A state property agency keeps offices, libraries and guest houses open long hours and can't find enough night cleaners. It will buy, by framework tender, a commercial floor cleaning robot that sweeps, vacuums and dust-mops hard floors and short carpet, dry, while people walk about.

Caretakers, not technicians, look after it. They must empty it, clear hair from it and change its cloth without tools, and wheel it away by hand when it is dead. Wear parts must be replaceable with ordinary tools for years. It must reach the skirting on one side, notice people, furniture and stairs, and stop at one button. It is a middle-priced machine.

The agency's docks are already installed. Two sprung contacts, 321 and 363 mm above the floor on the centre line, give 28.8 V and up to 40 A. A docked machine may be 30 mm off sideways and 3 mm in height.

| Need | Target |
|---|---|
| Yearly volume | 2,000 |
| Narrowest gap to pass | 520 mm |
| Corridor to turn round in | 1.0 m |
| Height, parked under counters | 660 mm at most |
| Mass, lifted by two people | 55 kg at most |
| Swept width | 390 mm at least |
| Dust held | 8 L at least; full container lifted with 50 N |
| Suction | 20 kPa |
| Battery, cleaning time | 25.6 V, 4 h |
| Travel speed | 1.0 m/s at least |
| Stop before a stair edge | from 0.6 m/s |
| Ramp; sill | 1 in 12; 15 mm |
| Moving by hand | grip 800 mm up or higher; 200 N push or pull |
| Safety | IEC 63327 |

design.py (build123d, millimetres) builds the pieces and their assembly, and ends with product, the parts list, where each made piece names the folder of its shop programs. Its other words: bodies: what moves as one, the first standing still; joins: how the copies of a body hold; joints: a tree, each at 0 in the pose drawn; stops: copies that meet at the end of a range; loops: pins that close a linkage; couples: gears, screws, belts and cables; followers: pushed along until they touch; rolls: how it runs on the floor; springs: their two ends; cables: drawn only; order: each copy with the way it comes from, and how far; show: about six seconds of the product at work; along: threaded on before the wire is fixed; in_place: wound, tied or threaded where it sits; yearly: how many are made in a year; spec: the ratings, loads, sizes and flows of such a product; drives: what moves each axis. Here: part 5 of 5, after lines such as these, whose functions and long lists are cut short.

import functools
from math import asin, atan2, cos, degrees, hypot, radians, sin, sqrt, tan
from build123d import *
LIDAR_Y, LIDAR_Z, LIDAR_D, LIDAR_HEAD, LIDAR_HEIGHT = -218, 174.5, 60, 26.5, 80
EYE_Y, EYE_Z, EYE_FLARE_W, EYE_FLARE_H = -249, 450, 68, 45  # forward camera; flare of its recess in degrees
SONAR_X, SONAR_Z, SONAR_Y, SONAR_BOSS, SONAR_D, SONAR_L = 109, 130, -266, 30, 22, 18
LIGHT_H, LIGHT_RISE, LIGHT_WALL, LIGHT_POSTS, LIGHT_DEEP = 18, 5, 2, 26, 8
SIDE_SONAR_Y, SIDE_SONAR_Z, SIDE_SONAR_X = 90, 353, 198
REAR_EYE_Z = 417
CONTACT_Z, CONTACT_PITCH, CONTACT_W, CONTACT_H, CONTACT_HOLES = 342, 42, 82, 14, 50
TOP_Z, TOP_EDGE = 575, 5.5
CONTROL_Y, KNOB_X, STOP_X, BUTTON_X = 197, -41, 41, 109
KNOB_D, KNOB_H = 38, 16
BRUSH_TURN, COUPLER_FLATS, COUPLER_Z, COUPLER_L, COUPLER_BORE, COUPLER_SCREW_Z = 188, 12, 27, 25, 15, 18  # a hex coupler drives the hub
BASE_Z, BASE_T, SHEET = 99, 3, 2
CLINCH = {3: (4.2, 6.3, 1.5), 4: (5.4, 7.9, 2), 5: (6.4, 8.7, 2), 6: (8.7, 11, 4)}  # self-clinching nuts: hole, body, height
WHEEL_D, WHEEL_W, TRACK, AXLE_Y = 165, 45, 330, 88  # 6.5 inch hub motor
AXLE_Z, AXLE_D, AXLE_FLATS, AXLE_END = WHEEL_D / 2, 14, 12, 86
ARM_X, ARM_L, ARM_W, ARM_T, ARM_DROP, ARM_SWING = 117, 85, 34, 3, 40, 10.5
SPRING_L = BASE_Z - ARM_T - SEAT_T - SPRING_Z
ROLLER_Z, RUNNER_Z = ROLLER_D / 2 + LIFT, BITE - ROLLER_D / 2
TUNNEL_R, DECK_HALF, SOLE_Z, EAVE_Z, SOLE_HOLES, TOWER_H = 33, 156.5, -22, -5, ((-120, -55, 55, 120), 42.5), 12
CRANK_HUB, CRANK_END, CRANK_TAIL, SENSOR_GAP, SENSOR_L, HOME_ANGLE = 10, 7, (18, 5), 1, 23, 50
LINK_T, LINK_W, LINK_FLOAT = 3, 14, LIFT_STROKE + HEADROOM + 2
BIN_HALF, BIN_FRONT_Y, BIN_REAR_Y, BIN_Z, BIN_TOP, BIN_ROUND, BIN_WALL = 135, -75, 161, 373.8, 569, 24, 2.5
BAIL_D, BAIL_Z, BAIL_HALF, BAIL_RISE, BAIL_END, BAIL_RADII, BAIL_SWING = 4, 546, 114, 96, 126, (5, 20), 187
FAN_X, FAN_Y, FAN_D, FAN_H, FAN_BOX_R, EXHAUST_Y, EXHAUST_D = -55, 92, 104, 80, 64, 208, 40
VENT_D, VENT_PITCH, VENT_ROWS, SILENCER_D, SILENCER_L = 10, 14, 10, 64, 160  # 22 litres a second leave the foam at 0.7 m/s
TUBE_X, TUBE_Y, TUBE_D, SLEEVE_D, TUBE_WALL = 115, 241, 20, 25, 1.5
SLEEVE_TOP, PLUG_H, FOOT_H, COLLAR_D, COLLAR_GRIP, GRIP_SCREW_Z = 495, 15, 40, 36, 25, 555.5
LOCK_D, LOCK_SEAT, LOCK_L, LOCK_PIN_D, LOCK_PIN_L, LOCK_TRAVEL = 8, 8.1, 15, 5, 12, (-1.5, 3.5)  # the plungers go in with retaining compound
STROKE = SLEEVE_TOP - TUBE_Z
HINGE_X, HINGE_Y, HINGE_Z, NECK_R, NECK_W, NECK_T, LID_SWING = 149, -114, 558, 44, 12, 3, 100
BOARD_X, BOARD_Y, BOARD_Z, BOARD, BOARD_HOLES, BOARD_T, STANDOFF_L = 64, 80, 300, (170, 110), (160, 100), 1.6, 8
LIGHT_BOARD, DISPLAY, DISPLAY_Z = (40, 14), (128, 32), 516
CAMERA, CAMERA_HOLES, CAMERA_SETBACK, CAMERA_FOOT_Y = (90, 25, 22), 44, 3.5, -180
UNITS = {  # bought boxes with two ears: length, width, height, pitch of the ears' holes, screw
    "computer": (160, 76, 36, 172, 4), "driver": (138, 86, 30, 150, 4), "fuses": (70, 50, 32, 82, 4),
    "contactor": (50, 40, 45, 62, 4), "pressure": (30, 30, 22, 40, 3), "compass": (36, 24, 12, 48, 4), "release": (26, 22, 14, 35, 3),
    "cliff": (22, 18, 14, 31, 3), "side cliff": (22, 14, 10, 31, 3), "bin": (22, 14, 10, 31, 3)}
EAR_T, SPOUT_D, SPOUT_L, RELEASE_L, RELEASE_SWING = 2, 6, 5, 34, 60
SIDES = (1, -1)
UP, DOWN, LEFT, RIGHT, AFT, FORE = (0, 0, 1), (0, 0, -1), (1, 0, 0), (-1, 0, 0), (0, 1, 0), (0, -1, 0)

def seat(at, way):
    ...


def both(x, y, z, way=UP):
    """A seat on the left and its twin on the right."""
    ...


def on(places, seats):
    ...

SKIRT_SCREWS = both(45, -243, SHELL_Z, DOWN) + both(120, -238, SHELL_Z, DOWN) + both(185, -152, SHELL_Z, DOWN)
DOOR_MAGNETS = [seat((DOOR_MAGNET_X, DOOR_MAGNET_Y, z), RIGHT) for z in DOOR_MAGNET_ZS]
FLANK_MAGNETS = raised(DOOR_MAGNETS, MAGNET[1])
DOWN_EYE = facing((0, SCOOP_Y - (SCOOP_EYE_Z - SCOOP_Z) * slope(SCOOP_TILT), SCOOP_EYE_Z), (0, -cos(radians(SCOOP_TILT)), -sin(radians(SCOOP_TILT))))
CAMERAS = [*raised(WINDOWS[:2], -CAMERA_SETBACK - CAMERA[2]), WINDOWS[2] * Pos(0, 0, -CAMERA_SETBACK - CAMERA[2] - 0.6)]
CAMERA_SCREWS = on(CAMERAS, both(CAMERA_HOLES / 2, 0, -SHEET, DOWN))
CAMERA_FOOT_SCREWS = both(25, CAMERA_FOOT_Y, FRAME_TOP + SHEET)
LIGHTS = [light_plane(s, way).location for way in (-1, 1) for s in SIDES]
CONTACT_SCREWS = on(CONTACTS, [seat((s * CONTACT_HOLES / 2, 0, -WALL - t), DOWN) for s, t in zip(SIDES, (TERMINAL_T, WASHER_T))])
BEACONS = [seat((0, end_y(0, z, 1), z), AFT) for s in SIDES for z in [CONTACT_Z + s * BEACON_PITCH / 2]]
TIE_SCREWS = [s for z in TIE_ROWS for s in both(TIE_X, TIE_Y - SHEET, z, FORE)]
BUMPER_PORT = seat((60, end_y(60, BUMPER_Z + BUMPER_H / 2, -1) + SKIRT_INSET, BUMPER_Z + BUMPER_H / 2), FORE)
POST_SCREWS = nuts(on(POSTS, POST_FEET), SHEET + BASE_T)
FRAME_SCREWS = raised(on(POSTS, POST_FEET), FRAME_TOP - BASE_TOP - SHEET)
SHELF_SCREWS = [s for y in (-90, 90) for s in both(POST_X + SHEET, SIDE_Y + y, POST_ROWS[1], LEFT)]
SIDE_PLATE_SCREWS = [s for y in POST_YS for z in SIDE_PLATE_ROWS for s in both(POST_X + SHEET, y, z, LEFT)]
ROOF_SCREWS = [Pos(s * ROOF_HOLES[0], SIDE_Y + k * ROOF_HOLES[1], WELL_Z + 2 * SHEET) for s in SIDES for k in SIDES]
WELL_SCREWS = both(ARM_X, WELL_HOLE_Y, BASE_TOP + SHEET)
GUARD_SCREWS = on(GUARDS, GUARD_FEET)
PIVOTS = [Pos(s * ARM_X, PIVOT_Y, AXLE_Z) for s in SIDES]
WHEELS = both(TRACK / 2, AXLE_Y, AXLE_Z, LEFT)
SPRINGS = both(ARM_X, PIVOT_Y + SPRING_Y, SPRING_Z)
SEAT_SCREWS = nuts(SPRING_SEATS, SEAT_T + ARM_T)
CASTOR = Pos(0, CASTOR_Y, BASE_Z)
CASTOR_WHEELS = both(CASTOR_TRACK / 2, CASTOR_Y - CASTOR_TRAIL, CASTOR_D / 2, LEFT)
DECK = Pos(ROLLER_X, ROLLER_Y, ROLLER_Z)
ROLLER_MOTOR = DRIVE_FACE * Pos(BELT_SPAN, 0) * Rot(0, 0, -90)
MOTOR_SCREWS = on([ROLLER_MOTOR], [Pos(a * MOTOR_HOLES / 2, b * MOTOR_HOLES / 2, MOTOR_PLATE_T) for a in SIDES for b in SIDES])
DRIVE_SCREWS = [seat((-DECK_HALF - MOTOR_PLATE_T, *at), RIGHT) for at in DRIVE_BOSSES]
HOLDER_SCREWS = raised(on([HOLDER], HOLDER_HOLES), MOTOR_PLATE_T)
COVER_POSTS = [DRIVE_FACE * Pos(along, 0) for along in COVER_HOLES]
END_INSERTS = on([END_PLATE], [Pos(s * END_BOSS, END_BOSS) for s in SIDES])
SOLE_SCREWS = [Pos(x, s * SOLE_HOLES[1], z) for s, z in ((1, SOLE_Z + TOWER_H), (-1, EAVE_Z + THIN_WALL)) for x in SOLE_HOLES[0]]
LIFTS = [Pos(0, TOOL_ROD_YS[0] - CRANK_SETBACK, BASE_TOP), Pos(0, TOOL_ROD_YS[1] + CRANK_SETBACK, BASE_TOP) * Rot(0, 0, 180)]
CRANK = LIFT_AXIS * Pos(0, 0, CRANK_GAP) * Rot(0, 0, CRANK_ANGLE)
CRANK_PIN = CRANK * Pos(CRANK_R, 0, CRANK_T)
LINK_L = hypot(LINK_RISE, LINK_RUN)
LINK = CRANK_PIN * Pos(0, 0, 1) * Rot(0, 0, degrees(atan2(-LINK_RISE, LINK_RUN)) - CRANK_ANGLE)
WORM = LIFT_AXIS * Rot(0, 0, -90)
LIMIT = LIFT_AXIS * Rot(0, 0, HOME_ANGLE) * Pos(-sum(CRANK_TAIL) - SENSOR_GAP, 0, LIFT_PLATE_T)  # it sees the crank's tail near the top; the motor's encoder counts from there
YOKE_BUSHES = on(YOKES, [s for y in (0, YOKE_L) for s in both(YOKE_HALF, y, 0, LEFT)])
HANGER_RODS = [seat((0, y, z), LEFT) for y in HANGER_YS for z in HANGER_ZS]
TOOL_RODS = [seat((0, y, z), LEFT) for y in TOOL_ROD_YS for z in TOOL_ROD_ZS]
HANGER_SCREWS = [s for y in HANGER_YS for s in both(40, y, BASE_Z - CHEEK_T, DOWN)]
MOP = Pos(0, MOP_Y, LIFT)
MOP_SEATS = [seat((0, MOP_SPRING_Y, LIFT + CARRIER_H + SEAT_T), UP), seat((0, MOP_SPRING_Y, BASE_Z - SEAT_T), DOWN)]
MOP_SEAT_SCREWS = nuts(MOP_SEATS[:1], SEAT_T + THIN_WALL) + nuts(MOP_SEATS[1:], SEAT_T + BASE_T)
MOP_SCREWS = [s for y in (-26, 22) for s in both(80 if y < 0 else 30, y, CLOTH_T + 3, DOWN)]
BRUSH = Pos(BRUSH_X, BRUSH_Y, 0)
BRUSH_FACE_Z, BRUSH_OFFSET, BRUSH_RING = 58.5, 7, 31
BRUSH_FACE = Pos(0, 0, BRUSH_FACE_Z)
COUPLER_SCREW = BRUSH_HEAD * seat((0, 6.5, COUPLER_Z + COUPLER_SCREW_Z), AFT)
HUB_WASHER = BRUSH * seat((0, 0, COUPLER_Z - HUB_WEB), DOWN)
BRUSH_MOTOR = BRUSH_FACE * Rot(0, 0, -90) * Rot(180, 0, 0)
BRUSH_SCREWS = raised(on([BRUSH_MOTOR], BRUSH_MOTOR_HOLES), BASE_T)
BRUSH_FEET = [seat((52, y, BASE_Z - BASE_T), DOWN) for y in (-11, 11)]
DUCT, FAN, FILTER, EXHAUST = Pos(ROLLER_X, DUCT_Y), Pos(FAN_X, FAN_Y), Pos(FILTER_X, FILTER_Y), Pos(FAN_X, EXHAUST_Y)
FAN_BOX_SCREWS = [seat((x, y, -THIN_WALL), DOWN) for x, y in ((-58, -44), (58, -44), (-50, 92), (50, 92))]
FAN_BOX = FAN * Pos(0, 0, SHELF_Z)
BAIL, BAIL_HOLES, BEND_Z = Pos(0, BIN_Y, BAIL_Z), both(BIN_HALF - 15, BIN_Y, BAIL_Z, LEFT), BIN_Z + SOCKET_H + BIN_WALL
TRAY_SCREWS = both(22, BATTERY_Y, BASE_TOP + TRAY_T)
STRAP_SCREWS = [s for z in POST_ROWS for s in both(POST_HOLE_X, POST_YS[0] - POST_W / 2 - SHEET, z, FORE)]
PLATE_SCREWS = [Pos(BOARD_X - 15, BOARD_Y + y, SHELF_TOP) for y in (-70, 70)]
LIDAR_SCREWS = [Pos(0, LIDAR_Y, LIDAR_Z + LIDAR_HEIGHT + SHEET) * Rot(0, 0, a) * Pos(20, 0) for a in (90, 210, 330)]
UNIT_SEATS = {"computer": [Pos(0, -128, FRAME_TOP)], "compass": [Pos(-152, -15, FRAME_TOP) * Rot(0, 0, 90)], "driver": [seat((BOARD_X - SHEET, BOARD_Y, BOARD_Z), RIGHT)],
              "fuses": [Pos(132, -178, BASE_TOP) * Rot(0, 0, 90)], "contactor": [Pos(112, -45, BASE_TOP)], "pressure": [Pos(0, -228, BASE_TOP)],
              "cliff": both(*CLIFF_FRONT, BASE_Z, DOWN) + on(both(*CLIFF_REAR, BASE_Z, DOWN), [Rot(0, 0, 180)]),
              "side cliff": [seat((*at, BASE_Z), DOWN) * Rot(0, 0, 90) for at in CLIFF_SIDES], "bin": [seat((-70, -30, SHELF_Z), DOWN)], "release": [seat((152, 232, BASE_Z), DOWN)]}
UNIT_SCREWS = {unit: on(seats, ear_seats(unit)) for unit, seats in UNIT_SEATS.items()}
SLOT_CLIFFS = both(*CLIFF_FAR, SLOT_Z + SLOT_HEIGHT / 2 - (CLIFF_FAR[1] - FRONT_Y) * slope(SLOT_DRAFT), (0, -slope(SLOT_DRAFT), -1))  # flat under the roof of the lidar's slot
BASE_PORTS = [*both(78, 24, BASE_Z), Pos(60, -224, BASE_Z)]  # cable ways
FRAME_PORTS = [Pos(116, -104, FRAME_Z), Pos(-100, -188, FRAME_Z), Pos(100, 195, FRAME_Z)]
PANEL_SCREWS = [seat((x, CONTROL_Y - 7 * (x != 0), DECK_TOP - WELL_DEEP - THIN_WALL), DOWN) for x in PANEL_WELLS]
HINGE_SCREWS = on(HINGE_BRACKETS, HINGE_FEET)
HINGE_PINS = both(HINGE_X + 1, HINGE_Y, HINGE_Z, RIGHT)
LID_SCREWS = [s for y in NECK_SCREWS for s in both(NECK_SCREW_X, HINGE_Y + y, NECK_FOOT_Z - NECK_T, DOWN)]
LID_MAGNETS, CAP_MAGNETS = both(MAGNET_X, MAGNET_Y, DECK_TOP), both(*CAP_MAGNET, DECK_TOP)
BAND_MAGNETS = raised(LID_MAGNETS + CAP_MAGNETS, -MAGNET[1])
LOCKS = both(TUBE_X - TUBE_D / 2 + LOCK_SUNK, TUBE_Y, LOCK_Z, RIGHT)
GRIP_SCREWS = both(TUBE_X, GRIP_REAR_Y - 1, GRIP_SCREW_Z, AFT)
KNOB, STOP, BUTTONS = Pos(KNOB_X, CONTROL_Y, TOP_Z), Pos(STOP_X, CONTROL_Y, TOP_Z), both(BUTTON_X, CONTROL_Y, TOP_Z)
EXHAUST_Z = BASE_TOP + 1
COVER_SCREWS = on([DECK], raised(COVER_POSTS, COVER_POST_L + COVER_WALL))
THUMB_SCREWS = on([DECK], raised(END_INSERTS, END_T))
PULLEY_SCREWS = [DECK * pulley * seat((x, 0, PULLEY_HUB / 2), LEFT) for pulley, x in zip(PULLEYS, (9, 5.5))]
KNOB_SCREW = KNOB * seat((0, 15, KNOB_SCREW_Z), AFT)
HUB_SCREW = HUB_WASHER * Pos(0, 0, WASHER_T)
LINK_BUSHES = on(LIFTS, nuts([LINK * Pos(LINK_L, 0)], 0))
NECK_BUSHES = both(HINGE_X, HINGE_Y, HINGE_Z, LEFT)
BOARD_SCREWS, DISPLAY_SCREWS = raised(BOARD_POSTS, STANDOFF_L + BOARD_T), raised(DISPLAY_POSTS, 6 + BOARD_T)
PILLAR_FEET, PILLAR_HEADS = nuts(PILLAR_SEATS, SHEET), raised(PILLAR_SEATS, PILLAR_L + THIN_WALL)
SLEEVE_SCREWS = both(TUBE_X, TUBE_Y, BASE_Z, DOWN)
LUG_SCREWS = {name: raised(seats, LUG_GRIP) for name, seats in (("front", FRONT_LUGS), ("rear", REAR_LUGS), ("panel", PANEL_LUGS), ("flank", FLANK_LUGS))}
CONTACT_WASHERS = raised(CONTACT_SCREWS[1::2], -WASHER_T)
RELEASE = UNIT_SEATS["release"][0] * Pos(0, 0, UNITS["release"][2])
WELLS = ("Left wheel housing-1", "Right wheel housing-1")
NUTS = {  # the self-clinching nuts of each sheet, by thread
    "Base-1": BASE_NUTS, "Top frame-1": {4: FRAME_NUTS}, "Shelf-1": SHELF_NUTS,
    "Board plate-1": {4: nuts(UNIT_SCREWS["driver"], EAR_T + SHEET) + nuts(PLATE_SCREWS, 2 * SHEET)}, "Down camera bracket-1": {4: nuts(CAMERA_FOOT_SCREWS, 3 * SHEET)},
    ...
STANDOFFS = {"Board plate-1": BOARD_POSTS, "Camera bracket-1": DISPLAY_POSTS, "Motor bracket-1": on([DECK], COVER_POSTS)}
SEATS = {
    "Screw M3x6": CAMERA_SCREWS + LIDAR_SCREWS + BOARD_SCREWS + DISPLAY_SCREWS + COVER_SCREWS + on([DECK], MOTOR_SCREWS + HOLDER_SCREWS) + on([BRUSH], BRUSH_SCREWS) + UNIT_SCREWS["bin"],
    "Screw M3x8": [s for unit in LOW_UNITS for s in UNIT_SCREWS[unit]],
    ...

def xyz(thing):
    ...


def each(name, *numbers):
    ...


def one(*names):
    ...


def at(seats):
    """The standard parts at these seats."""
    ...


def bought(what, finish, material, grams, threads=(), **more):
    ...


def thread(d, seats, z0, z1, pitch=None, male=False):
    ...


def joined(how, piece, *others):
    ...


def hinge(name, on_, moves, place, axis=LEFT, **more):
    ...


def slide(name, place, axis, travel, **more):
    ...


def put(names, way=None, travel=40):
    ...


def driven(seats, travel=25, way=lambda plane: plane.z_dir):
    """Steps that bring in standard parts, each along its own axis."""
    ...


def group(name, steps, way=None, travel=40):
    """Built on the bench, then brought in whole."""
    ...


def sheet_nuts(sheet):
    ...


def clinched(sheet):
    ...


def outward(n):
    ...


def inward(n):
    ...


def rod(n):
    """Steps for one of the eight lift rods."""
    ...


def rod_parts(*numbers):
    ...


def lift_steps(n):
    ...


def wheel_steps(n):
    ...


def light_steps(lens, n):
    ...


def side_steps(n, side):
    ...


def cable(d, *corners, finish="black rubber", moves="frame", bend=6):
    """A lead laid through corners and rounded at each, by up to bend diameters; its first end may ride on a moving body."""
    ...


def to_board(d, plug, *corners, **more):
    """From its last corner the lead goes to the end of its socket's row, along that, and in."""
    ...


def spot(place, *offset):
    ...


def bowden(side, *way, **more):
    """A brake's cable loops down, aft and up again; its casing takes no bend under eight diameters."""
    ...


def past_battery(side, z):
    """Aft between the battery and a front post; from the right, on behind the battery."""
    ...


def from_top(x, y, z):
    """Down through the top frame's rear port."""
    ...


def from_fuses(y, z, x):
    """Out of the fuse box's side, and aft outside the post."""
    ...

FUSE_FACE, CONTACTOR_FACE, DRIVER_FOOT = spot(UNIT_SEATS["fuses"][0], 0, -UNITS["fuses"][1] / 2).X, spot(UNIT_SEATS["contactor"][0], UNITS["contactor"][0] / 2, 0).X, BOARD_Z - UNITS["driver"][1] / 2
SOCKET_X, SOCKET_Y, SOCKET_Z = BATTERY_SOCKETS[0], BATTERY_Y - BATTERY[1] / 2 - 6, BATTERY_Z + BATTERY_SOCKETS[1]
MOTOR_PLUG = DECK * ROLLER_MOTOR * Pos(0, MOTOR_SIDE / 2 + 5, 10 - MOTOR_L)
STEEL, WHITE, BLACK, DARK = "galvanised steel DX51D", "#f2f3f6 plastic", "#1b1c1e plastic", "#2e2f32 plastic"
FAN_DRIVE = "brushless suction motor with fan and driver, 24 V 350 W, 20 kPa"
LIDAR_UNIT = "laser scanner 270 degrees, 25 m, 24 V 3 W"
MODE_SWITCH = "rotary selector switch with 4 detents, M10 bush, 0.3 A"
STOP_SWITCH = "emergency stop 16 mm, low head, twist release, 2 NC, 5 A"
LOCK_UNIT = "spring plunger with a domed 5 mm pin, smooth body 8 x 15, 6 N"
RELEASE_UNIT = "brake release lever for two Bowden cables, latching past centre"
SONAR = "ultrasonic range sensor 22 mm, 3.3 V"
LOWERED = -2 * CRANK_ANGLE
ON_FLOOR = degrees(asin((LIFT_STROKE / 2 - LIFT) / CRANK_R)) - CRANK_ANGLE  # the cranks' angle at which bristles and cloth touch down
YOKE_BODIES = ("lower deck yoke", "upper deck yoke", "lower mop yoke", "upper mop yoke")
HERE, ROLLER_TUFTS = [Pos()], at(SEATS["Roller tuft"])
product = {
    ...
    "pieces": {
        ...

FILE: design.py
        "Brush coupler": bought("hex shaft coupler 12 x 25, bore 6, M4 end", "brass", "brass", 21, thread(4, HERE, 0, COUPLER_L - COUPLER_BORE - 1) + thread(4, [seat((0, 0, COUPLER_SCREW_Z), AFT)], 3, 6)),
        "Silencer": bought("open-cell foam filter sleeve 64 x 40 x 160, 20 ppi", "black rubber", "foam", 10),
        "Fan": bought(FAN_DRIVE, "aluminium", "aluminium", 620),
        "Impeller": bought(FAN_DRIVE, "aluminium", "aluminium", 40),
        "Filter": bought("HEPA H13 panel filter in a foam frame, 124 x 104 x 22", "white paper", "foam", 60),
        "Inlet bend": bought("elbow hose 46 mm bore, 90 degrees", "black rubber", "rubber", 70),
        "Dust bag": bought("fleece dust bag with 50 mm collar", "white fabric", "fabric", 45),
        "Battery": bought("LiFePO4 battery 25.6 V 30 Ah, with protection, thermistor, a fused charge port, on-off input and CAN", "#27406b plastic", "ABS", 7000),
        "Computer": bought("fanless navigation computer with Wi-Fi and 4G, 9 to 36 V, 15 W", "black paint", "aluminium", 520),
        "Compass": bought("geomagnetic and inertial sensor module, USB, 5 V", BLACK, "ABS", 14),
        "Wheel driver": bought("two-axis hub servo driver, 24 V, 2 x 15 A, CAN, two brake outputs", "black paint", "aluminium", 400),
        "Fuse box": bought("fuse box, two buses, 6 blade fuses, 32 V 60 A", BLACK, "PA6", 110),
        "Contactor": bought("DC contactor 24 V coil 2 W, 60 A", BLACK, "PA6", 160),
        "Bumper sensor": bought("air-wave pressure switch 2 mbar, 24 V 0.5 A", BLACK, "ABS", 18),
        "Cliff sensor": bought("infrared time-of-flight floor sensor, 2 degree beam, window at 45 degrees, 3.3 V", BLACK, "ABS", 6),
        "Side cliff sensor": bought("infrared floor sensor, 3.3 V", BLACK, "ABS", 4),
        "Bin sensor": bought("infrared reflex sensor, 10 mm, 3.3 V", BLACK, "ABS", 4),
        "Brake release": bought(RELEASE_UNIT, BLACK, "PA6", 18),
        "Release lever": bought(RELEASE_UNIT, BLACK, "PA6", 4),
        "Lidar": bought(LIDAR_UNIT, "black paint", "aluminium", 150, thread(3, [Pos(0, -LIDAR_Y, -LIDAR_Z - SHEET) * p for p in LIDAR_SCREWS], 0, -6)),
        "Lidar window": bought(LIDAR_UNIT, "#2a9fc4 plastic", "PC", 25),
        "Camera": bought("RGB-D depth camera, USB, 5 V 2 W", "black paint", "aluminium", 70, thread(3, both(CAMERA_HOLES / 2, 0, 0), 0, 6)),
        "Front sonar": bought(SONAR, WHITE, "ABS", 9),
        "Side sonar": bought(SONAR, BLACK, "ABS", 9),
        "Dock receiver": bought("infrared receiver in a 12 mm barrel, 3.3 V", WHITE, "PC", 2),
        "Display": bought("LED matrix module 32 x 8, 5 V 2 W", BLACK, "FR4", 30),
        "Speaker": bought("voice loudspeaker 50 mm, 8 ohm, 2 W", "zinc steel", "steel", 28),
        "Ring terminal": bought("insulated ring terminal M4 for 6 mm2 wire, 48 A", "tin", "copper", 1.5),
        "Contact spacer": bought("brass spacer 7 x 4.3 x 3", "nickel", "brass", 0.6),
        "Mode switch": bought(MODE_SWITCH, BLACK, "PA6", 12, thread(10, HERE, 0, 8, 0.75, True)),
        "Mode switch shaft": bought(MODE_SWITCH, BLACK, "PA6", 1),
        "Mode switch nut": bought("panel nut M10 x 0.75", "nickel", "brass", 1.3, thread(10, HERE, 0, 2, 0.75)),
        "Stop switch": bought(STOP_SWITCH, "#c8141e plastic", "PA6", 14, thread(16, HERE, -10, 0, 1, True)),
        "Stop button": bought(STOP_SWITCH, "#c8141e plastic", "PA6", 6),
        "Stop ring": bought("emergency stop legend ring, 16 mm", "#d8c020 plastic", "PVC", 1),
        "Stop nut": bought("panel nut M16 x 1", "nickel", "brass", 2.8, thread(16, HERE, 0, 3, 1)),
        "Push button": bought("panel push button 19 mm, momentary, flush, two poles, 5 A", "stainless steel", "stainless steel", 20, thread(19, HERE, -16, 0, 1, True)),
        "Button nut": bought("panel nut M19 x 1", "nickel", "brass", 3.4, thread(19, HERE, 0, 3, 1)),
        "Lock case": bought(LOCK_UNIT, "stainless steel", "stainless steel", 3.5),
        "Lock pin": bought(LOCK_UNIT, "stainless steel", "stainless steel", 1.6),
        "Thumb screw": bought("knurled thumb screw DIN 464 M3 x 10", "stainless steel", "stainless steel", 3.8, thread(3, HERE, 0, -10, male=True)),
        "Shoulder screw": bought("shoulder screw 6 x 5, M5", "stainless steel", "stainless steel", 4.5, thread(5, HERE, 0, -9.5, male=True)),
        "Bail clip": bought("push-on fixing washer for a 4 mm shaft, 9 across, stainless spring steel, holds 200 N", "stainless steel", "stainless steel", 0.13),
        "Small grommet": bought("push-in grommet with a tapered lip, 11 mm bore, for a 16 mm hole in 3 mm sheet", "black rubber", "rubber", 1.5, flexible=True),
        "Large grommet": bought("rubber grommet for a 25 mm hole, 25 x 19, 2 mm panel", "black rubber", "rubber", 3, flexible=True),
        "Small bush": bought("flanged plain bush 6 x 8 x 4, flange 12, plastic", DARK, "acetal (POM)", 0.2),
        "Guide bush": bought("flanged plain bush 20 x 23 x 16.5, flange 30, plastic", DARK, "acetal (POM)", 3),
        "Pivot bush": bought("flanged plain bush 10 x 12 x 7, flange 18, plastic", DARK, "acetal (POM)", 0.6),
        **{name: {"bought": "ISO7380 " + name[6:]} for name in SEATS if name.startswith("Screw")},
        **{f"Clinch nut M{d}": {"bought": f"CLINCH M{d}"} for d in CLINCH},
        **{name: {"bought": what} for name, what in {
            "Tapping screw": "TAPPING 3.5x9.5", "Long tapping screw": "TAPPING 3.5x13", "Grip screw": "TAPPING 3.5x16", "Light screw": "TAPPING 2.2x6.5", "Set screw M3": "ISO4026 M3x3", "Set screw M4": "ISO4026 M4x6",
            "Short set screw": "ISO4026 M4x4", "Insert": "INSERT M3x8", "Stud": "STUD M4x8", "Knob screw": "ISO4026 M4x12",
            "Board standoff": "STANDOFF M3x8", "Display standoff": "STANDOFF M3x6", "Cover standoff": "STANDOFF M3x25",
            "Hinge nut": "ISO7040 M5", "Washer": "ISO7089 M4", "Foot pin": "ISO2338 3x19", "Axle nut": "ISO4032 M14x1.5",
            "Castor nut": "ISO7040 M12", "Castor washer": "ISO7089 M12", "Rod clip": "DIN6799 5", "Pin clip": "DIN6799 8", "Magnet": "MAGNET 12x3", "Bearing outer ring": "BEARING 6800", "Bearing inner ring": "BEARING 6800"}.items()}},
    "bodies": {
        "frame": ["Base-1"],
        **{f"{side} arm": [f"{name}-{n}" for name in ("Swing arm", "Hub stator", "Axle sleeve", "Axle nut", "Spring seat")] + at([SEAT_SCREWS[n - 1]]) + each("Pivot bush", 2 * n - 1, 2 * n) for n, side in ((1, "left"), (2, "right"))},
        **{f"{side} wheel": [f"Hub rotor-{n}", f"Tyre-{n}"] for n, side in ((1, "left"), (2, "right"))},
        "castor": ["Castor fork-1"], "left castor wheel": ["Castor wheel-1"], "right castor wheel": ["Castor wheel-2"],
        **{name: [f"Yoke-{n + 1}", *at(YOKE_BUSHES[4 * n:4 * n + 4])] for n, name in enumerate(YOKE_BODIES)},
        **{f"{tool} crank": [f"Crank-{n}", f"Lift motor shaft-{n}", f"Set screw M4-{n}", f"Shoulder screw-{n}"] for n, tool in ((1, "deck"), (2, "mop"))},
        **{f"{tool} link": [f"Lift link-{n}", *at([LINK_BUSHES[n - 1]])] for n, tool in ((1, "deck"), (2, "mop"))},
        "deck": one("Deck housing", "Soleplate", "Comb", "Deck lip", "End plate", "Motor bracket", "Bearing holder", "Roller motor", "Belt", "Belt cover") + rod_parts(5, 6)
        + each("Bearing outer ring", 1, 2) + ["Bearing inner ring-3"] + at(on([DECK], SOLE_SCREWS + MOTOR_SCREWS + DRIVE_SCREWS + HOLDER_SCREWS + COVER_POSTS + END_INSERTS) + COVER_SCREWS + THUMB_SCREWS),
        "roller": one("Roller shaft", "Roller core", "Roller cap", "Idler cap", "Roller pulley", "Short set screw") + ROLLER_TUFTS + each("Bearing inner ring", 1, 2) + ["Bearing outer ring-3"],
        "roller rotor": one("Roller motor shaft", "Motor pulley", "Set screw M3"),
        "mop": one("Mop plate", "Mop carrier", "Mop cloth") + [name for piece in ("Mop wing", "Mop grip", "Mop strap") for name in each(piece, 1, 2)] + ["Spring seat-5"] + rod_parts(7, 8) + at(on([MOP], MOP_SCREWS) + MOP_SEAT_SCREWS[:1]),
        "side brush": one("Brush hub", "Brush motor shaft", "Brush coupler") + each("Bristle tuft", 1, 2, 3) + at([COUPLER_SCREW, HUB_WASHER, HUB_SCREW]),
        "impeller": ["Impeller-1"],
        "handle": ["Grip-1"] + [name for piece in ("Handle tube", "Handle foot", "Foot pin", "Lock case", "Grip screw") for name in each(piece, 1, 2)],
        "left lock": ["Lock pin-1"], "right lock": ["Lock pin-2"], "brake release": ["Release lever-1"],
        "lid": one("Lid", "Lid gasket", "Left hinge arm", "Right hinge arm") + at(LID_SCREWS + LID_MAGNETS + NECK_BUSHES),
        "bin": one("Bin", "Inlet bend", "Dust bag", "Filter"), "bail": ["Bin handle-1", *at(SEATS["Bail clip"])],
        "knob": one("Knob", "Knob screw", "Mode switch shaft"),
        "stop button": ["Stop button-1"]},
    "joins": [
        *[join for sheet in {**NUTS, **STANDOFFS} for join in joined("press", sheet, *at(sheet_nuts(sheet)))],
        *[join for n in range(4) for join in joined("press", f"Yoke-{n + 1}", *at(YOKE_BUSHES[4 * n:4 * n + 4]))],
        *[join for n in (1, 2) for join in [
            *joined("press", f"Swing arm-{n}", *each("Pivot bush", 2 * n - 1, 2 * n)), *joined("press", f"Lift link-{n}", *at([LINK_BUSHES[n - 1]])),
            *joined("press", f"Handle sleeve-{n}", f"Sleeve plug-{n}"), *joined("glue", f"Handle sleeve-{n}", f"Handle collar-{n}"), *joined("press", f"Handle collar-{n}", f"Guide bush-{n}"),
            *joined("press", f"Handle foot-{n}", f"Foot pin-{n}"), *joined("glue", f"Handle foot-{n}", f"Lock case-{n}"), *joined("press", "Deck housing-1", f"Insert-{n}"),
            *joined("press", "Bearing holder-1", f"Bearing outer ring-{n}"), *joined("press", "Roller shaft-1", f"Bearing inner ring-{n}")]],
        *joined("press", "Idler cap-1", "Bearing outer ring-3"), *joined("press", "Roller core-1", *ROLLER_TUFTS), *joined("glue", "Roller core-1", "Roller cap-1", "Idler cap-1"),
        *joined("press", "Left hinge arm-1", *at(NECK_BUSHES[:1])), *joined("press", "Right hinge arm-1", *at(NECK_BUSHES[1:])),
        *joined("press", "Base-1", "Cuff-1"), *joined("snap", "Base-1", *at(BASE_PORTS)), *joined("snap", "Top frame-1", *at(FRAME_PORTS)), *joined("press", "Exhaust pipe-1", "Silencer-1"),
        *joined("press", "Cuff-1", "Riser-1"), *joined("press", "Fan-1", "Fan ring-2"), *[[*at(pair), "magnet"] for pair in zip(CAP_MAGNETS + DOOR_MAGNETS, BAND_MAGNETS[2:] + FLANK_MAGNETS)],
        *joined("press", "Bin handle-1", *at(SEATS["Bail clip"])),
        *joined("overmould", "Brush hub-1", *each("Bristle tuft", 1, 2, 3)),
        *joined("glue", "Front shell-1", *each("Camera window", 1, 2), *each("Front lens", 1, 2), *each("Front sonar", 1, 2), *each("Cliff sensor", 5, 6)),
        *joined("glue", "Rear shell-1", "Camera window-3", "Contact plate-1", *each("Contact bezel", 1, 2), *each("Dock receiver", 1, 2), *each("Rear lens", 1, 2)),
        *joined("glue", "Left flank-1", "Side sonar-1", *at(FLANK_MAGNETS)), *joined("glue", "Roller door-1", *at(DOOR_MAGNETS)), *joined("glue", "Right flank-1", "Side sonar-2"), *joined("glue", "Skirt-1", "Bumper-1"),
        *joined("glue", "Lid-1", "Lid gasket-1", *at(LID_MAGNETS)), *joined("glue", "Front cap-1", *at(CAP_MAGNETS)), *joined("glue", "Top band-1", *at(BAND_MAGNETS)), *joined("glue", "Top frame-1", "Speaker-1"),
        *joined("glue", "Battery tray-1", *each("Battery pad", 1, 2)), *joined("glue", "Battery strap-1", *each("Strap pad", 1, 2, 3)), *joined("glue", "Fan box-1", "Exhaust pipe-1", "Fan ring-2"),
        *joined("glue", "Shelf-1", "Fan ring-1", "Fan guard-1"), *joined("glue", "Riser-1", "Bin seal-1"), *joined("glue", "Fan guard-1", "Bin seal-2"),
        *joined("glue", "Soleplate-1", "Deck lip-1"), *joined("sew", "Mop cloth-1", *each("Mop strap", 1, 2)),
        *joined("glue", "Mop carrier-1", *each("Mop grip", 1, 2)),  # the grips are fixed and release nothing; the plate comes off by its screws
        *joined("weld", "Mop plate-1", *each("Mop wing", 1, 2)),  # by ultrasound
        *joined("glue", "Mop plate-1", "Mop cloth-1"),  # the cloth peels off hook tape that is glued to the plate
        *joined("press", "Bin-1", "Inlet bend-1", "Filter-1"), *joined("press", "Inlet bend-1", "Dust bag-1")],  # these three push on and off by hand
    "joints": [
        *[joint for n, side in enumerate(("left", "right")) for joint in [
            hinge(f"{side} suspension", "frame", f"{side} arm", PIVOTS[n], range=[0, ARM_SWING]),
            hinge(f"{side} wheel", f"{side} arm", f"{side} wheel", WHEELS[n])]],
        hinge("castor swivel", "frame", "castor", CASTOR, UP),
        hinge("left castor wheel", "castor", "left castor wheel", CASTOR_WHEELS[0]), hinge("right castor wheel", "castor", "right castor wheel", CASTOR_WHEELS[1]),
        *[joint for n, tool in enumerate(("deck", "mop")) for joint in [
            hinge(f"{tool} lift", "frame", f"{tool} crank", LIFTS[n] * CRANK, outward(n + 1), range=[LOWERED, 0]),
            hinge(f"{tool} link", f"{tool} crank", f"{tool} link", LIFTS[n] * CRANK_PIN),
            hinge(f"lower {tool} yoke", "frame", f"lower {tool} yoke", HANGER_RODS[2 * n]), hinge(f"upper {tool} yoke", "frame", f"upper {tool} yoke", HANGER_RODS[2 * n + 1]),
            hinge(f"{tool} level", f"lower {tool} yoke", tool, TOOL_RODS[2 * n])]],
        hinge("roller", "deck", "roller", DECK), hinge("roller rotor", "deck", "roller rotor", DECK * ROLLER_MOTOR),
        hinge("side brush", "frame", "side brush", BRUSH * BRUSH_MOTOR, UP), hinge("fan", "frame", "impeller", FAN_BOX * Pos(0, 0, -FAN_H / 2), UP),
        slide("handle", (0, TUBE_Y, SLEEVE_TOP), UP, STROKE, holds_by="hand"),  # pulled right out it stands on its two lock pins; thumbs press them in, and it falls back
        *[{**slide(f"{side} lock", LOCKS[n], inward(n + 1), 0), "on": "handle", "range": list(LOCK_TRAVEL)} for n, side in enumerate(("left", "right"))],
        hinge("brake release", "frame", "brake release", RELEASE, DOWN, range=[0, RELEASE_SWING], holds_by=["Brake release-1", "Release lever-1"]),
        hinge("bail", "bin", "bail", BAIL, RIGHT, range=[0, BAIL_SWING], holds_by="hand", after={"lid": LID_SWING}),
        hinge("lid", "frame", "lid", (0, HINGE_Y, HINGE_Z), range=[0, LID_SWING], holds_by="hand"),  # two pairs of magnets hold it shut, and it stays open past centre
        slide("bin", (0, FAN_Y, BIN_Z), UP, 220, comes_out=True, holds_by="hand", after={"lid": LID_SWING}),
        hinge("knob", "frame", "knob", KNOB, UP, range=[0, 90], holds_by=["Mode switch-1", "Mode switch shaft-1"]),
        slide("stop button", STOP, DOWN, 3, holds_by=["Stop switch-1", "Stop button-1"])],
    "stops": [
        *[{"joint": f"{side} suspension", "at": end, "between": [f"Swing arm-{n}", f"Pivot pin-{2 * n}"]} for n, side in ((1, "left"), (2, "right")) for end in (0, ARM_SWING)],
        {"joint": "handle", "at": 0, "between": ["Handle foot-1", "Sleeve plug-1"]}, {"joint": "handle", "at": STROKE, "between": ["Handle foot-1", "Handle collar-1"]},
        {"joint": "lid", "at": 0, "between": ["Lid-1", "Top band-1"]}, {"joint": "lid", "at": LID_SWING, "between": ["Left hinge arm-1", "Top band-1"]},
        {"joint": "bin", "at": 0, "between": ["Bin-1", "Shelf-1"]}, {"joint": "stop button", "at": 3, "between": ["Stop button-1", "Stop switch-1"]}],
    "loops": [loop for n, tool in enumerate(("deck", "mop")) for loop in [
        {"between": [f"upper {tool} yoke", tool], "at": xyz(TOOL_RODS[2 * n + 1]), "axis": xyz(LEFT)},
        {"between": [f"{tool} link", tool], "at": xyz(LIFTS[n] * LINK * Pos(LINK_L, 0, LINK_T / 2)), "axis": xyz(LEFT)}]],  # the link hangs by its slot's end, and floats on the crank's pin once the tool is down
    "couples": [{"follows": "roller rotor", "drive": "roller", "between": ["Motor pulley-1", "Roller pulley-1"], "belt": "Belt-1"}],
    "followers": [{"joint": f"{side} lock", "between": [f"{name}-{n}" for name in ("Lock pin", "Handle sleeve", "Handle collar", "Guide bush")], "toward": 1} for n, side in ((1, "left"), (2, "right"))],
    "springs": [{"copy": f"Spring-{n + 1}", "from": [f"{side} arm", xyz(SPRINGS[n])], "to": ["frame", xyz(SPRINGS[n] * Pos(0, 0, SPRING_L))]} for n, side in enumerate(("left", "right"))]
    + [{"copy": "Mop spring-1", "from": ["mop", xyz(MOP_SEATS[0])], "to": ["frame", xyz(MOP_SEATS[1])]}],
    "rolls": {"along": xyz(FORE), "wheels": [["left wheel", "Tyre-1"], ["right wheel", "Tyre-2"], ["left castor wheel", "Castor wheel-1"], ["right castor wheel", "Castor wheel-2"]]},
    "drives": [
        *[{"joint": f"{side} wheel", "by": [f"Hub stator-{n}", f"Hub rotor-{n}"], "rated": 5, "peak": 10, "speed": 834, "brake": True} for n, side in ((1, "left"), (2, "right"))],
        *[{"joint": f"{tool} lift", "by": [f"Lift motor-{n}", f"Lift motor shaft-{n}"], "rated": 3.5, "peak": 7, "speed": 60} for n, tool in ((1, "deck"), (2, "mop"))],
        {"joint": "roller", "by": ["Roller motor-1", "Roller motor shaft-1"], "rated": 0.45, "peak": 1.2, "speed": 7200},
        {"joint": "side brush", "by": ["Brush motor-1", "Brush motor shaft-1"], "rated": 0.25, "peak": 0.5, "speed": 1200},
        {"joint": "fan", "by": ["Fan-1", "Impeller-1"], "rated": 0.07, "peak": 0.1, "speed": 240000}],
    # Rails. Battery, 25.6 V, 60 A at most, switched on and off by the left push button: by two 10 mm2 cores and the 50 A main fuse to the fuse box's live bus.
    #   Live bus, 5 A fuse: main board, which makes 5 V 3 A and 3.3 V 0.5 A, and passes 25.6 V 1 A to the computer and its lidar.
    #   Switched bus, by two 10 mm2 cores through the contactor: wheel driver (30 A fuse, 4 mm2), suction motor (20 A, 2.5 mm2), roller motor (7.5 A, 1 mm2), the main board's three bridges (5 A).
    #   Charge: the two contact bars go by 6 mm2 cores to the battery's own charge port, 28.8 V 40 A, which has a 45 A fuse and is dead off the dock.
    # Hub motors, their encoders and brakes: wheel driver, commanded over CAN. The brakes close without power; the lever under the tail opens both, so that the robot can be wheeled.
    # Suction and roller motors: their own drivers, with PWM and tacho from the main board. The suction motor runs only while the bin sensor sees the bin.
    # Lift motors: one DRV8871 bridge each, 2 A; the worms hold the lifts, and each encoder counts the whole stroke from its home sensor.
    # Side brush: a DRV8871 bridge limited to 0.64 A, with a shunt by which the processor sees a jam and stops it.
    # The stop button's first contact lies in the contactor's coil, so it cuts every drive; the second tells the processor.
    # Sonars, cliff sensors, bumper switch, dock receivers, display, lights, buttons and mode switch: main board. Lidar, cameras, compass and speaker: computer.
    # Plugs, and the ties that hold the leads to posts and plates, are not drawn, and a pair or bundle is one cable
    "cables": [
        *[cable(7, (x, SOCKET_Y, SOCKET_Z), (x, y, SOCKET_Z), (down, y, SOCKET_Z), (down, -147, SOCKET_Z), (down, -147, 134), finish=finish)
          for x, y, down, finish in ((SOCKET_X + 9, -190, 113, "red rubber"), (SOCKET_X - 9, -198, 121, "black rubber"))],  # battery to fuse box
        *[cable(7, *from_fuses(-150, z, 182)[:2], (182, y, z), (CONTACTOR_FACE, y, z), finish="red rubber") for y, z in ((-57, 126), (-33, 116))],  # fuse box to contactor and back
        cable(8, *from_fuses(-182, 127, 183)[:2], (183, -120, 150), (183, -14, 170), (47, -4, 180), (47, 30, 215), (47, 30, DRIVER_FOOT)),  # wheel driver
        *[cable(6, (s * AXLE_END, AXLE_Y, AXLE_Z), (s * 66.5, AXLE_Y, AXLE_Z), (s * 66.5, 74, 44), (s * 78, 24, 56), (s * 78, 24, 150), (47, 85 - 15 * s, 200), (47, 85 - 15 * s, DRIVER_FOOT), moves=f"{side} arm")
          for s, side in zip(SIDES, ("left", "right"))],  # hub motors
        bowden(1, *[spot(UNIT_SEATS["release"][0], -8, y, 7) for y in (31, 11)], moves="left arm"),  # left brake, into the front of the lever's case
        bowden(-1, (-127, 192, 82), *[spot(UNIT_SEATS["release"][0], x, 7, 7) for x in (-240, -13)], moves="right arm"),  # right brake, across behind the mop's ears and into the case's side
        cable(5, spot(MOTOR_PLUG, 4, 0), spot(MOTOR_PLUG, 4, 55), (-117, -60, 235), (-117, -100, 190), (-117, -146, 150), (-95, -170, 140), (70, -170, 140), (85, -185, 125), (107, -185, 125), moves="deck"),  # roller motor
        to_board(3, "roller motor", spot(MOTOR_PLUG, -4, 0), spot(MOTOR_PLUG, -4, 55), (-75, -72, 262), (80, -72, 262), moves="deck"),
        cable(6, *from_fuses(-162, 127, 178)[:2], (170, -120, 160), (170, -22, 182), (70, -10, 195), (FAN_X + 3, FAN_Y, 225), (FAN_X + 3, FAN_Y, 276)),  # suction motor
        to_board(3, "fan motor", (FAN_X - 4, FAN_Y, 276), (FAN_X - 4, FAN_Y, 245), (20, 165, 228)),
        to_board(6, "supply", *from_fuses(-162, 110, 190)[:2], (190, -110, 140), (175, -45, 188), (120, -25, 186), (109, 60, 210)),
        to_board(3, "contactor", (112, -45, 147), (112, -45, 170), (100, 40, 200)),
        to_board(3, "battery bus", (-SOCKET_X - 12, SOCKET_Y, SOCKET_Z), (-SOCKET_X - 12, -178, SOCKET_Z), (-117, -178, SOCKET_Z), *past_battery(-1, SOCKET_Z - 8)),
        to_board(3, "wheel bus", (47, 135, DRIVER_FOOT), (47, 135, 222)),
        to_board(4, "deck lift", spot(LIFTS[0] * WORM, -104, 0, -16.5), spot(LIFTS[0] * WORM, -130, 0, -16.5), (-5, -2, 266), (15, 0, 228), (70, -4, 228)),
        to_board(4, "mop lift", spot(LIFTS[1] * WORM, -104, 0, -16.5), spot(LIFTS[1] * WORM, -124, 0, -16.5), (80, 205, 270), (85, 195, 228)),
        to_board(2.5, "deck home", spot(LIFTS[0] * LIMIT, -SENSOR_L, 0, 3.7), (-17.8, -72, 104), (-17.8, -72, 180), (80, -72, 180)),
        to_board(2.5, "mop home", spot(LIFTS[1] * LIMIT, -SENSOR_L, 0, 3.7), (17.8, 258, 104), (17.8, 258, 150), (75, 250, 190), (90, 215, 205)),
        to_board(4, "side brush", *[spot(BRUSH * BRUSH_FACE, BRUSH_OFFSET, 0, z) for z in (56, 85)], (-117, -170, 156), *past_battery(-1, 156)),
        *[lead for n, (s, side) in enumerate(zip(SIDES, ("left", "right"))) for lead in [
            to_board(3, f"{side} sonar", (s * SONAR_X, SONAR_Y + 1 + SONAR_L, SONAR_Z), (s * SONAR_X, -228, SONAR_Z), (s * 112, -200, 143), *past_battery(s, 143)),
            to_board(3, f"{side} side sonar", (s * (SIDE_SONAR_X - 1 - SONAR_L), SIDE_SONAR_Y, SIDE_SONAR_Z), (s * 165, SIDE_SONAR_Y, SIDE_SONAR_Z), (s * 165, 125, 250),
                     *([(-20, 160, 250), (60, 179, 232)] if n else [(120, 150, 250)])),
            to_board(2.5, f"{side} cliff", *[spot(UNIT_SEATS["cliff"][n], 0, 0, -z) for z in (SPOUT_L, 45)], (s * 112, -175, 147), *past_battery(s, 147)),
            to_board(2.5, f"{side} far cliff", *[spot(SLOT_CLIFFS[n], 0, 0, -z) for z in (SPOUT_L, 25)], (s * 112, -190, 232), *past_battery(s, 232)),
            to_board(2.5, f"{side} side cliff", *[spot(UNIT_SEATS["side cliff"][n], 0, 0, -z) for z in (SPOUT_L, 40)], (s * 163, -72, 176), (80 if n else 125, -72, 176)),
            to_board(2.5, f"{side} rear cliff", *[spot(UNIT_SEATS["cliff"][n + 2], 0, 0, -z) for z in (SPOUT_L, 60)], (s * 85, 255, 195), *[(80, 255, 195)][:n], (85, 215, 200)),
            to_board(2.5, f"{side} light", *[spot(LIGHTS[n], 0, 0, -LIGHT_DEEP - BOARD_T - z) for z in (0, 12)], (s * 135, -175, 151), *past_battery(s, 151)),
            to_board(2.5, f"{side} rear light", *[spot(LIGHTS[n + 2], 0, 0, -LIGHT_DEEP - BOARD_T - z) for z in (0, 14)], (s * 135, 262, 175), (s * 90, 264, 180), *[(80, 264, 180)][:n], (85, 220, 210)),
            to_board(2.5, f"{side} button", (s * BUTTON_X, CONTROL_Y, TOP_Z - 37), (s * BUTTON_X, CONTROL_Y, 500), *from_top(105, 192 + 3 * n, 385))]],
        cable(2.5, (BUTTON_X - 4, CONTROL_Y, TOP_Z - 37), (BUTTON_X - 4, CONTROL_Y, 500), *from_top(99, 196, 400), (-142, 170, 400), (-142, -70, 400), (-117, -70, 380), (-117, -150, 380),
              (-117, -185, SOCKET_Z + 4), (-SOCKET_X - 6, -185, SOCKET_Z + 4), (-SOCKET_X - 6, SOCKET_Y, SOCKET_Z + 4)),  # on-off button to battery
        to_board(3, "stop", (STOP_X + 3.5, CONTROL_Y + 3.5, TOP_Z - 34), (STOP_X + 3.5, CONTROL_Y + 3.5, 505), *from_top(100, 190, 385)),
        to_board(3, "mode", (KNOB_X + 10.75, CONTROL_Y, TOP_Z - 23), (KNOB_X + 10.75, CONTROL_Y, 510), *from_top(95, 193, 385)),
        to_board(2.5, "bin", spot(UNIT_SEATS["bin"][0], 0, 0, UNITS["bin"][2]), spot(UNIT_SEATS["bin"][0], 0, 0, 30), (20, 0, 336), (20, 190, 330)),
        to_board(2.5, "bumper", (0, -228, 124), (0, -228, 152), (112, -180, 155), *past_battery(1, 155)),
        cable(4, BUMPER_PORT.position, (60, -224, BUMPER_PORT.position.Z), (60, -224, 120), (15, -224, 120), finish="clear"),  # air hose from the bumper

        *[to_board(2.5, "dock", spot(beacon, 0, 0, -12), spot(beacon, 0, 0, -42), (85, 222, 378 - 70 * n)) for n, beacon in enumerate(BEACONS)],
        to_board(3, "display", (DISPLAY[0] / 2, -228, DISPLAY_Z), (100, -215, DISPLAY_Z), (116, -108, 480), (116, -108, 290)),
        to_board(5, "computer", (80, -140, 445), (116, -140, 455), (116, -101, 465), (116, -101, 300)),
        *[cable(5, (46.8, 267.6, z), (80 + 3 * s, 266, z), (80 + 3 * s, 234, z), (-90, 240, 340 + 5 * s), (-124, 205, 300 + 5 * s), (-124, 150, 258 + 3 * s), (-122, -192 - 3 * s, 258 + 3 * s),
                (5 - SOCKET_X + 4 * s, -192 - 3 * s, SOCKET_Z), (5 - SOCKET_X + 4 * s, SOCKET_Y, SOCKET_Z), finish=finish)
          for s, finish in ((1, "red rubber"), (-1, "black rubber")) for z in [CONTACT_Z + s * CONTACT_PITCH / 2]],  # charge leads
        cable(4, (45, -234.5, EYE_Z), (68, -232, EYE_Z), (68, -200, 445), (68, -166, 445)),  # forward camera
        cable(4, spot(CAMERAS[1], 45, 0, 11), (-75, -230, 408), (-97, -192, 400), (-97, -192, 447), (-104, -150, 447), (-80, -150, 447)),  # downward camera
        cable(4, (45, 259.5, REAR_EYE_Z), (78, 256, 412), (100, 201, 400), (100, 201, 446), (143, 178, 446), (143, -100, 446), (105, -118, 446), (80, -118, 446)),  # rear camera
        cable(5, (0, -183, 240.5), (0, -166, 240.5), (-32, -168, 228), (-103, -185, 232), (-103, -185, 455), (-112, -140, 452), (-80, -140, 452)),  # lidar
        cable(3, (-152, -25, 439), (-152, -25, 456), (-150, -96, 452), (-80, -98, 448)),  # compass
        cable(2.5, (-122, -118, 443), (-122, -118, 456), (-100, -112, 456), (-80, -112, 452))],  # speaker
    # Axle nuts, shoulder screws, set screws, and the screws of forks and motors go in with locking compound, which is not listed
    "order": [
        *clinched("Base-1"), *driven(BASE_PORTS), put("Spring seat-6", DOWN), *driven(MOP_SEAT_SCREWS[1:]),
        put(one("Castor plate", "Castor fork") + each("Castor wheel", 1, 2), DOWN), put("Castor washer-1", UP), put("Castor nut-1", UP),
        *[step for n, well in enumerate(WELLS, 1) for step in group(f"wheel housing {n}", clinched(well), UP)], *driven(WELL_SCREWS),
        *[step for n in (1, 2, 3, 4) for step in group(f"post {n}", clinched(f"Post-{n}"), UP)], *driven(POST_SCREWS),
        *lift_steps(1), *lift_steps(2), put("Cuff-1", UP), put("Hanger-1", DOWN), *driven(HANGER_SCREWS),
        *[step for n in (2, 1, 4, 3) for step in group(f"yoke {n}", [put(f"Yoke-{n}"), *driven(YOKE_BUSHES[4 * n - 4:4 * n], 8)], DOWN, 70) + rod(n)],
        *group("deck", [
            put("Deck housing-1"), *driven(SEATS["Insert"], 12), put("Comb-1", DOWN), put("Soleplate-1", DOWN), *driven(on([DECK], SOLE_SCREWS), 14), put("Deck lip-1", DOWN),
            *group("roller drive", [
                *clinched("Motor bracket-1"), put(one("Roller motor", "Roller motor shaft"), LEFT, 25), *driven(on([DECK], MOTOR_SCREWS)),
                *group("spindle", [put("Bearing holder-1"), put(one("Bearing outer ring", "Bearing inner ring"), LEFT, 15), put("Roller shaft-1", LEFT),
                                   put(["Bearing outer ring-2", "Bearing inner ring-2"], RIGHT, 30)], LEFT), *driven(on([DECK], HOLDER_SCREWS)),
                *group("belt drive", [put("Belt-1"), put(one("Roller pulley", "Motor pulley"), RIGHT)], RIGHT), *driven(PULLEY_SCREWS, 20),
                put("Belt cover-1", RIGHT), *driven(COVER_SCREWS)], RIGHT, 70), *driven(on([DECK], DRIVE_SCREWS))], DOWN, 140), *rod(5), *rod(6),
        *wheel_steps(1), *wheel_steps(2),
        put(each("Cliff sensor", 1, 2, 3, 4) + each("Side cliff sensor", 1, 2), DOWN), put(one("Brake release", "Release lever"), DOWN),
        *driven(UNIT_SCREWS["cliff"] + UNIT_SCREWS["side cliff"] + UNIT_SCREWS["release"]),
        *group("brush drive", [put("Brush bracket-1"), put(one("Brush motor", "Brush motor shaft"), UP), *driven(on([BRUSH], BRUSH_SCREWS)), put("Brush coupler-1", DOWN), *driven([COUPLER_SCREW])], DOWN),
        *driven(on([BRUSH], BRUSH_FEET)),
        put(one("Fuse box", "Contactor", "Bumper sensor"), UP), *driven(UNIT_SCREWS["fuses"] + UNIT_SCREWS["contactor"] + UNIT_SCREWS["pressure"]),
        *[step for n in (1, 2) for step in group(f"guard {n}", clinched(f"Wheel guard-{n}"), outward(n))], *driven(GUARD_SCREWS),
        put("Battery tray-1", UP), *driven(TRAY_SCREWS), put(each("Battery pad", 1, 2), UP), put("Riser-1", UP),
        *group("suction unit", [
            *clinched("Shelf-1"), put("Fan ring-1", DOWN), put("Fan guard-1", UP), put("Bin sensor-1", DOWN), *driven(UNIT_SCREWS["bin"]),
            *group("fan box", [put("Fan box-1"), put("Exhaust pipe-1", DOWN), put("Silencer-1", DOWN, 170), put("Fan ring-2", UP, 110), put(one("Fan", "Impeller"), UP, 110)], DOWN),
            *driven(on([FAN_BOX], FAN_BOX_SCREWS)),
            *group("electronics", [*clinched("Board plate-1"), put("Wheel driver-1", RIGHT), *driven(UNIT_SCREWS["driver"]), put("Main board-1", LEFT), *driven(BOARD_SCREWS)], DOWN), *driven(PLATE_SCREWS)], UP, 340),
        put(each("Bin seal", 1, 2), UP), put("Side plate-1", LEFT), put("Side plate-2", RIGHT), *driven(SIDE_PLATE_SCREWS + SHELF_SCREWS + ROOF_SCREWS),
        *group("top frame", [
            *clinched("Top frame-1"), *driven(FRAME_PORTS), put(each("Pillar", 1, 2, 3, 4), UP), *driven(PILLAR_FEET), put(one("Computer", "Compass", "Speaker"), UP), *driven(UNIT_SCREWS["computer"] + UNIT_SCREWS["compass"]),
            *group("downward camera", [*clinched("Down camera bracket-1"), put("Camera-2", DOWN_EYE.z_dir), *driven(CAMERA_SCREWS[2:4])], DOWN),
            *group("forward camera", [*clinched("Camera bracket-1"), put(one("Camera", "Display"), FORE), *driven(CAMERA_SCREWS[:2] + DISPLAY_SCREWS)], UP),
            *driven(CAMERA_FOOT_SCREWS)], UP, 60), *driven(FRAME_SCREWS),
        *[step for n in (1, 2) for step in group(f"handle leg {n}", [
            put(f"Handle sleeve-{n}"), put(f"Sleeve plug-{n}", DOWN),
            *group(f"handle tube {n}", [put(f"Handle tube-{n}"), put(f"Handle foot-{n}", DOWN, 50), put(f"Foot pin-{n}", AFT), put([f"Lock case-{n}", f"Lock pin-{n}"], inward(n), 20)], UP, 400),
            *group(f"collar {n}", [put(f"Handle collar-{n}"), put(f"Guide bush-{n}", UP)], UP, 100)], UP, 340)], *driven(SLEEVE_SCREWS),
        *group("rear cover", [
            put("Rear shell-1"), put(["Camera window-3", "Contact plate-1", *each("Dock receiver", 1, 2)], AFT), put(each("Contact bezel", 1, 2), AFT), put(each("Contact bar", 1, 2), AFT),
            put(each("Contact spacer", 1, 2), FORE), put(each("Ring terminal", 1, 2) + at(CONTACT_WASHERS), FORE), *driven(CONTACT_SCREWS), *light_steps("Rear lens-1", 3), *light_steps("Rear lens-2", 4),
            *group("rear camera", [put("Tie plate-1"), put("Camera-3", AFT), *driven(CAMERA_SCREWS[4:])], FORE),
            put("Rear band-1", UP, 90), put("Rear strip-1", UP, 60), *driven(TIE_SCREWS)], AFT, 220), *driven(LUG_SCREWS["rear"]),
        *side_steps(1, "Left"), *side_steps(2, "Right"), *driven(LUG_SCREWS["panel"]),
        *group("bumper", [put("Skirt-1"), put("Bumper-1", FORE, 160)], FORE, 200), *driven(SKIRT_SCREWS, 70),
        *group("bin", [
            put("Bin-1"), put("Filter-1", UP, 210), *group("bag", [put("Inlet bend-1"), put("Dust bag-1", AFT)], UP, 210), put("Bin handle-1", UP), *driven(SEATS["Bail clip"], 15)], UP, 210),
        *group("top", [
            put("Top band-1"), *driven(BAND_MAGNETS),
            *[step for n in (1, 2) for step in group(f"hinge bracket {n}", clinched(f"Hinge bracket-{n}"), DOWN, 90)], *driven(HINGE_SCREWS),
            *[step for n, side in enumerate(("Left", "Right")) for step in group(f"hinge arm {n + 1}", [put(f"{side} hinge arm-1"), *driven([NECK_BUSHES[n]], 8)], DOWN, 90)], *driven(HINGE_PINS), *driven(SEATS["Hinge nut"], 10),
            *group("lid", [put("Lid-1"), put("Lid gasket-1", DOWN), put(at(LID_MAGNETS), DOWN)], UP), *driven(LID_SCREWS),
            *group("controls", [
                put("Control panel-1"), put(one("Mode switch", "Mode switch shaft"), DOWN), put("Mode switch nut-1", UP), put("Knob-1", UP), *driven([KNOB_SCREW]),
                put("Stop ring-1", UP), put(one("Stop switch", "Stop button"), UP, 50), put("Stop nut-1", DOWN), put(each("Push button", 1, 2), UP, 50), put(each("Button nut", 1, 2), DOWN)], UP, 50),
            *driven(PANEL_SCREWS)], UP, 100), *driven(PILLAR_HEADS, 60),
        {"put": ["Battery-1"], "path": [[0, 0, 18], [0, -200, 0]]},  # four screws of the front shell and four of the strap free it again
        *group("strap", [put("Battery strap-1"), put(each("Strap pad", 1, 2), AFT), put("Strap pad-3", DOWN), put(one("Lidar", "Lidar window"), DOWN), *driven(LIDAR_SCREWS)], FORE, 100), *driven(STRAP_SCREWS),
        *group("front cover", [
            put("Front shell-1"), put("Camera window-1", FORE), put("Camera window-2", DOWN_EYE.z_dir, 15), put(each("Front sonar", 1, 2), AFT),
            {"put": each("Cliff sensor", 5, 6), "path": [xyz(Plane(SLOT_CLIFFS[0]).z_dir * 12), [0, -60, 0]]},  # in through the slot's mouth, then up
            *light_steps("Front lens-1", 1), *light_steps("Front lens-2", 2)], FORE, 170), *driven(LUG_SCREWS["front"]),
        *group("cap", [put("Front cap-1"), put(at(CAP_MAGNETS), DOWN)], UP), put("Grip-1", UP), *driven(GRIP_SCREWS, 17),
        *group("mop carrier", [put("Mop carrier-1"), put("Mop grip-1", LEFT), put("Mop grip-2", RIGHT), put("Spring seat-5", UP), *driven(MOP_SEAT_SCREWS[:1]), put("Mop spring-1", UP)], DOWN, 70), *rod(7), *rod(8),
        *group("mop", [put("Mop plate-1"), put(each("Mop wing", 1, 2), UP)], DOWN), *driven(on([MOP], MOP_SCREWS)), put("Mop strap-1", LEFT, 100), put("Mop strap-2", RIGHT, 100), put("Mop cloth-1", DOWN),
        *group("roller", [put("Roller core-1"), *driven(SEATS["Roller tuft"], 10), put("Roller cap-1", RIGHT), put("Idler cap-1", LEFT), put(["Bearing outer ring-3", "Bearing inner ring-3"], LEFT, 15)], LEFT, 340),
        put("End plate-1", LEFT), *driven(THUMB_SCREWS), *group("door", [put("Roller door-1"), *driven(DOOR_MAGNETS, 10)], LEFT),  # these come out again without tools
        *group("side brush", [put(each("Bristle tuft", 1, 2, 3)), {"put": ["Brush hub-1"], "in_place": "poured"}], DOWN),  # the hub is injected round the tufts
        *driven([HUB_WASHER]), *driven([HUB_SCREW])],
    "show": [
        {"move": {"deck lift": ON_FLOOR, "mop lift": ON_FLOOR}, "seconds": 1.2},
        {"move": {"roll": 500, "roller": 2160, "side brush": 1080, "fan": 3600}, "seconds": 3, "steady": True},
        {"move": {"deck lift": 0, "mop lift": 0, "handle": STROKE, "knob": 60}, "seconds": 1.2},
        {"move": {"lid": LID_SWING}, "seconds": 1}],
    "spec": {
        "size": [None, None, TOP_Z + 1 + KNOB_H], "grams": 46000, "volts": 25.6, "run_hours": 4,  # the side brush stands out beyond the body's 558 x 420
        "flows": [{"of": "air", "bar": 0.2, "in": xyz(DUCT * Pos(0, 0, ROLLER_Z + TUNNEL_R + 10)), "out": xyz(EXHAUST * Pos(0, 0, EXHAUST_Z + VENT_PITCH)), "bore": 25}],
        "loads": [{"on": "Grip-1", "newtons": 200, "way": xyz(AFT)}, {"on": "Bin-1", "newtons": 50, "way": xyz(DOWN)}]}}
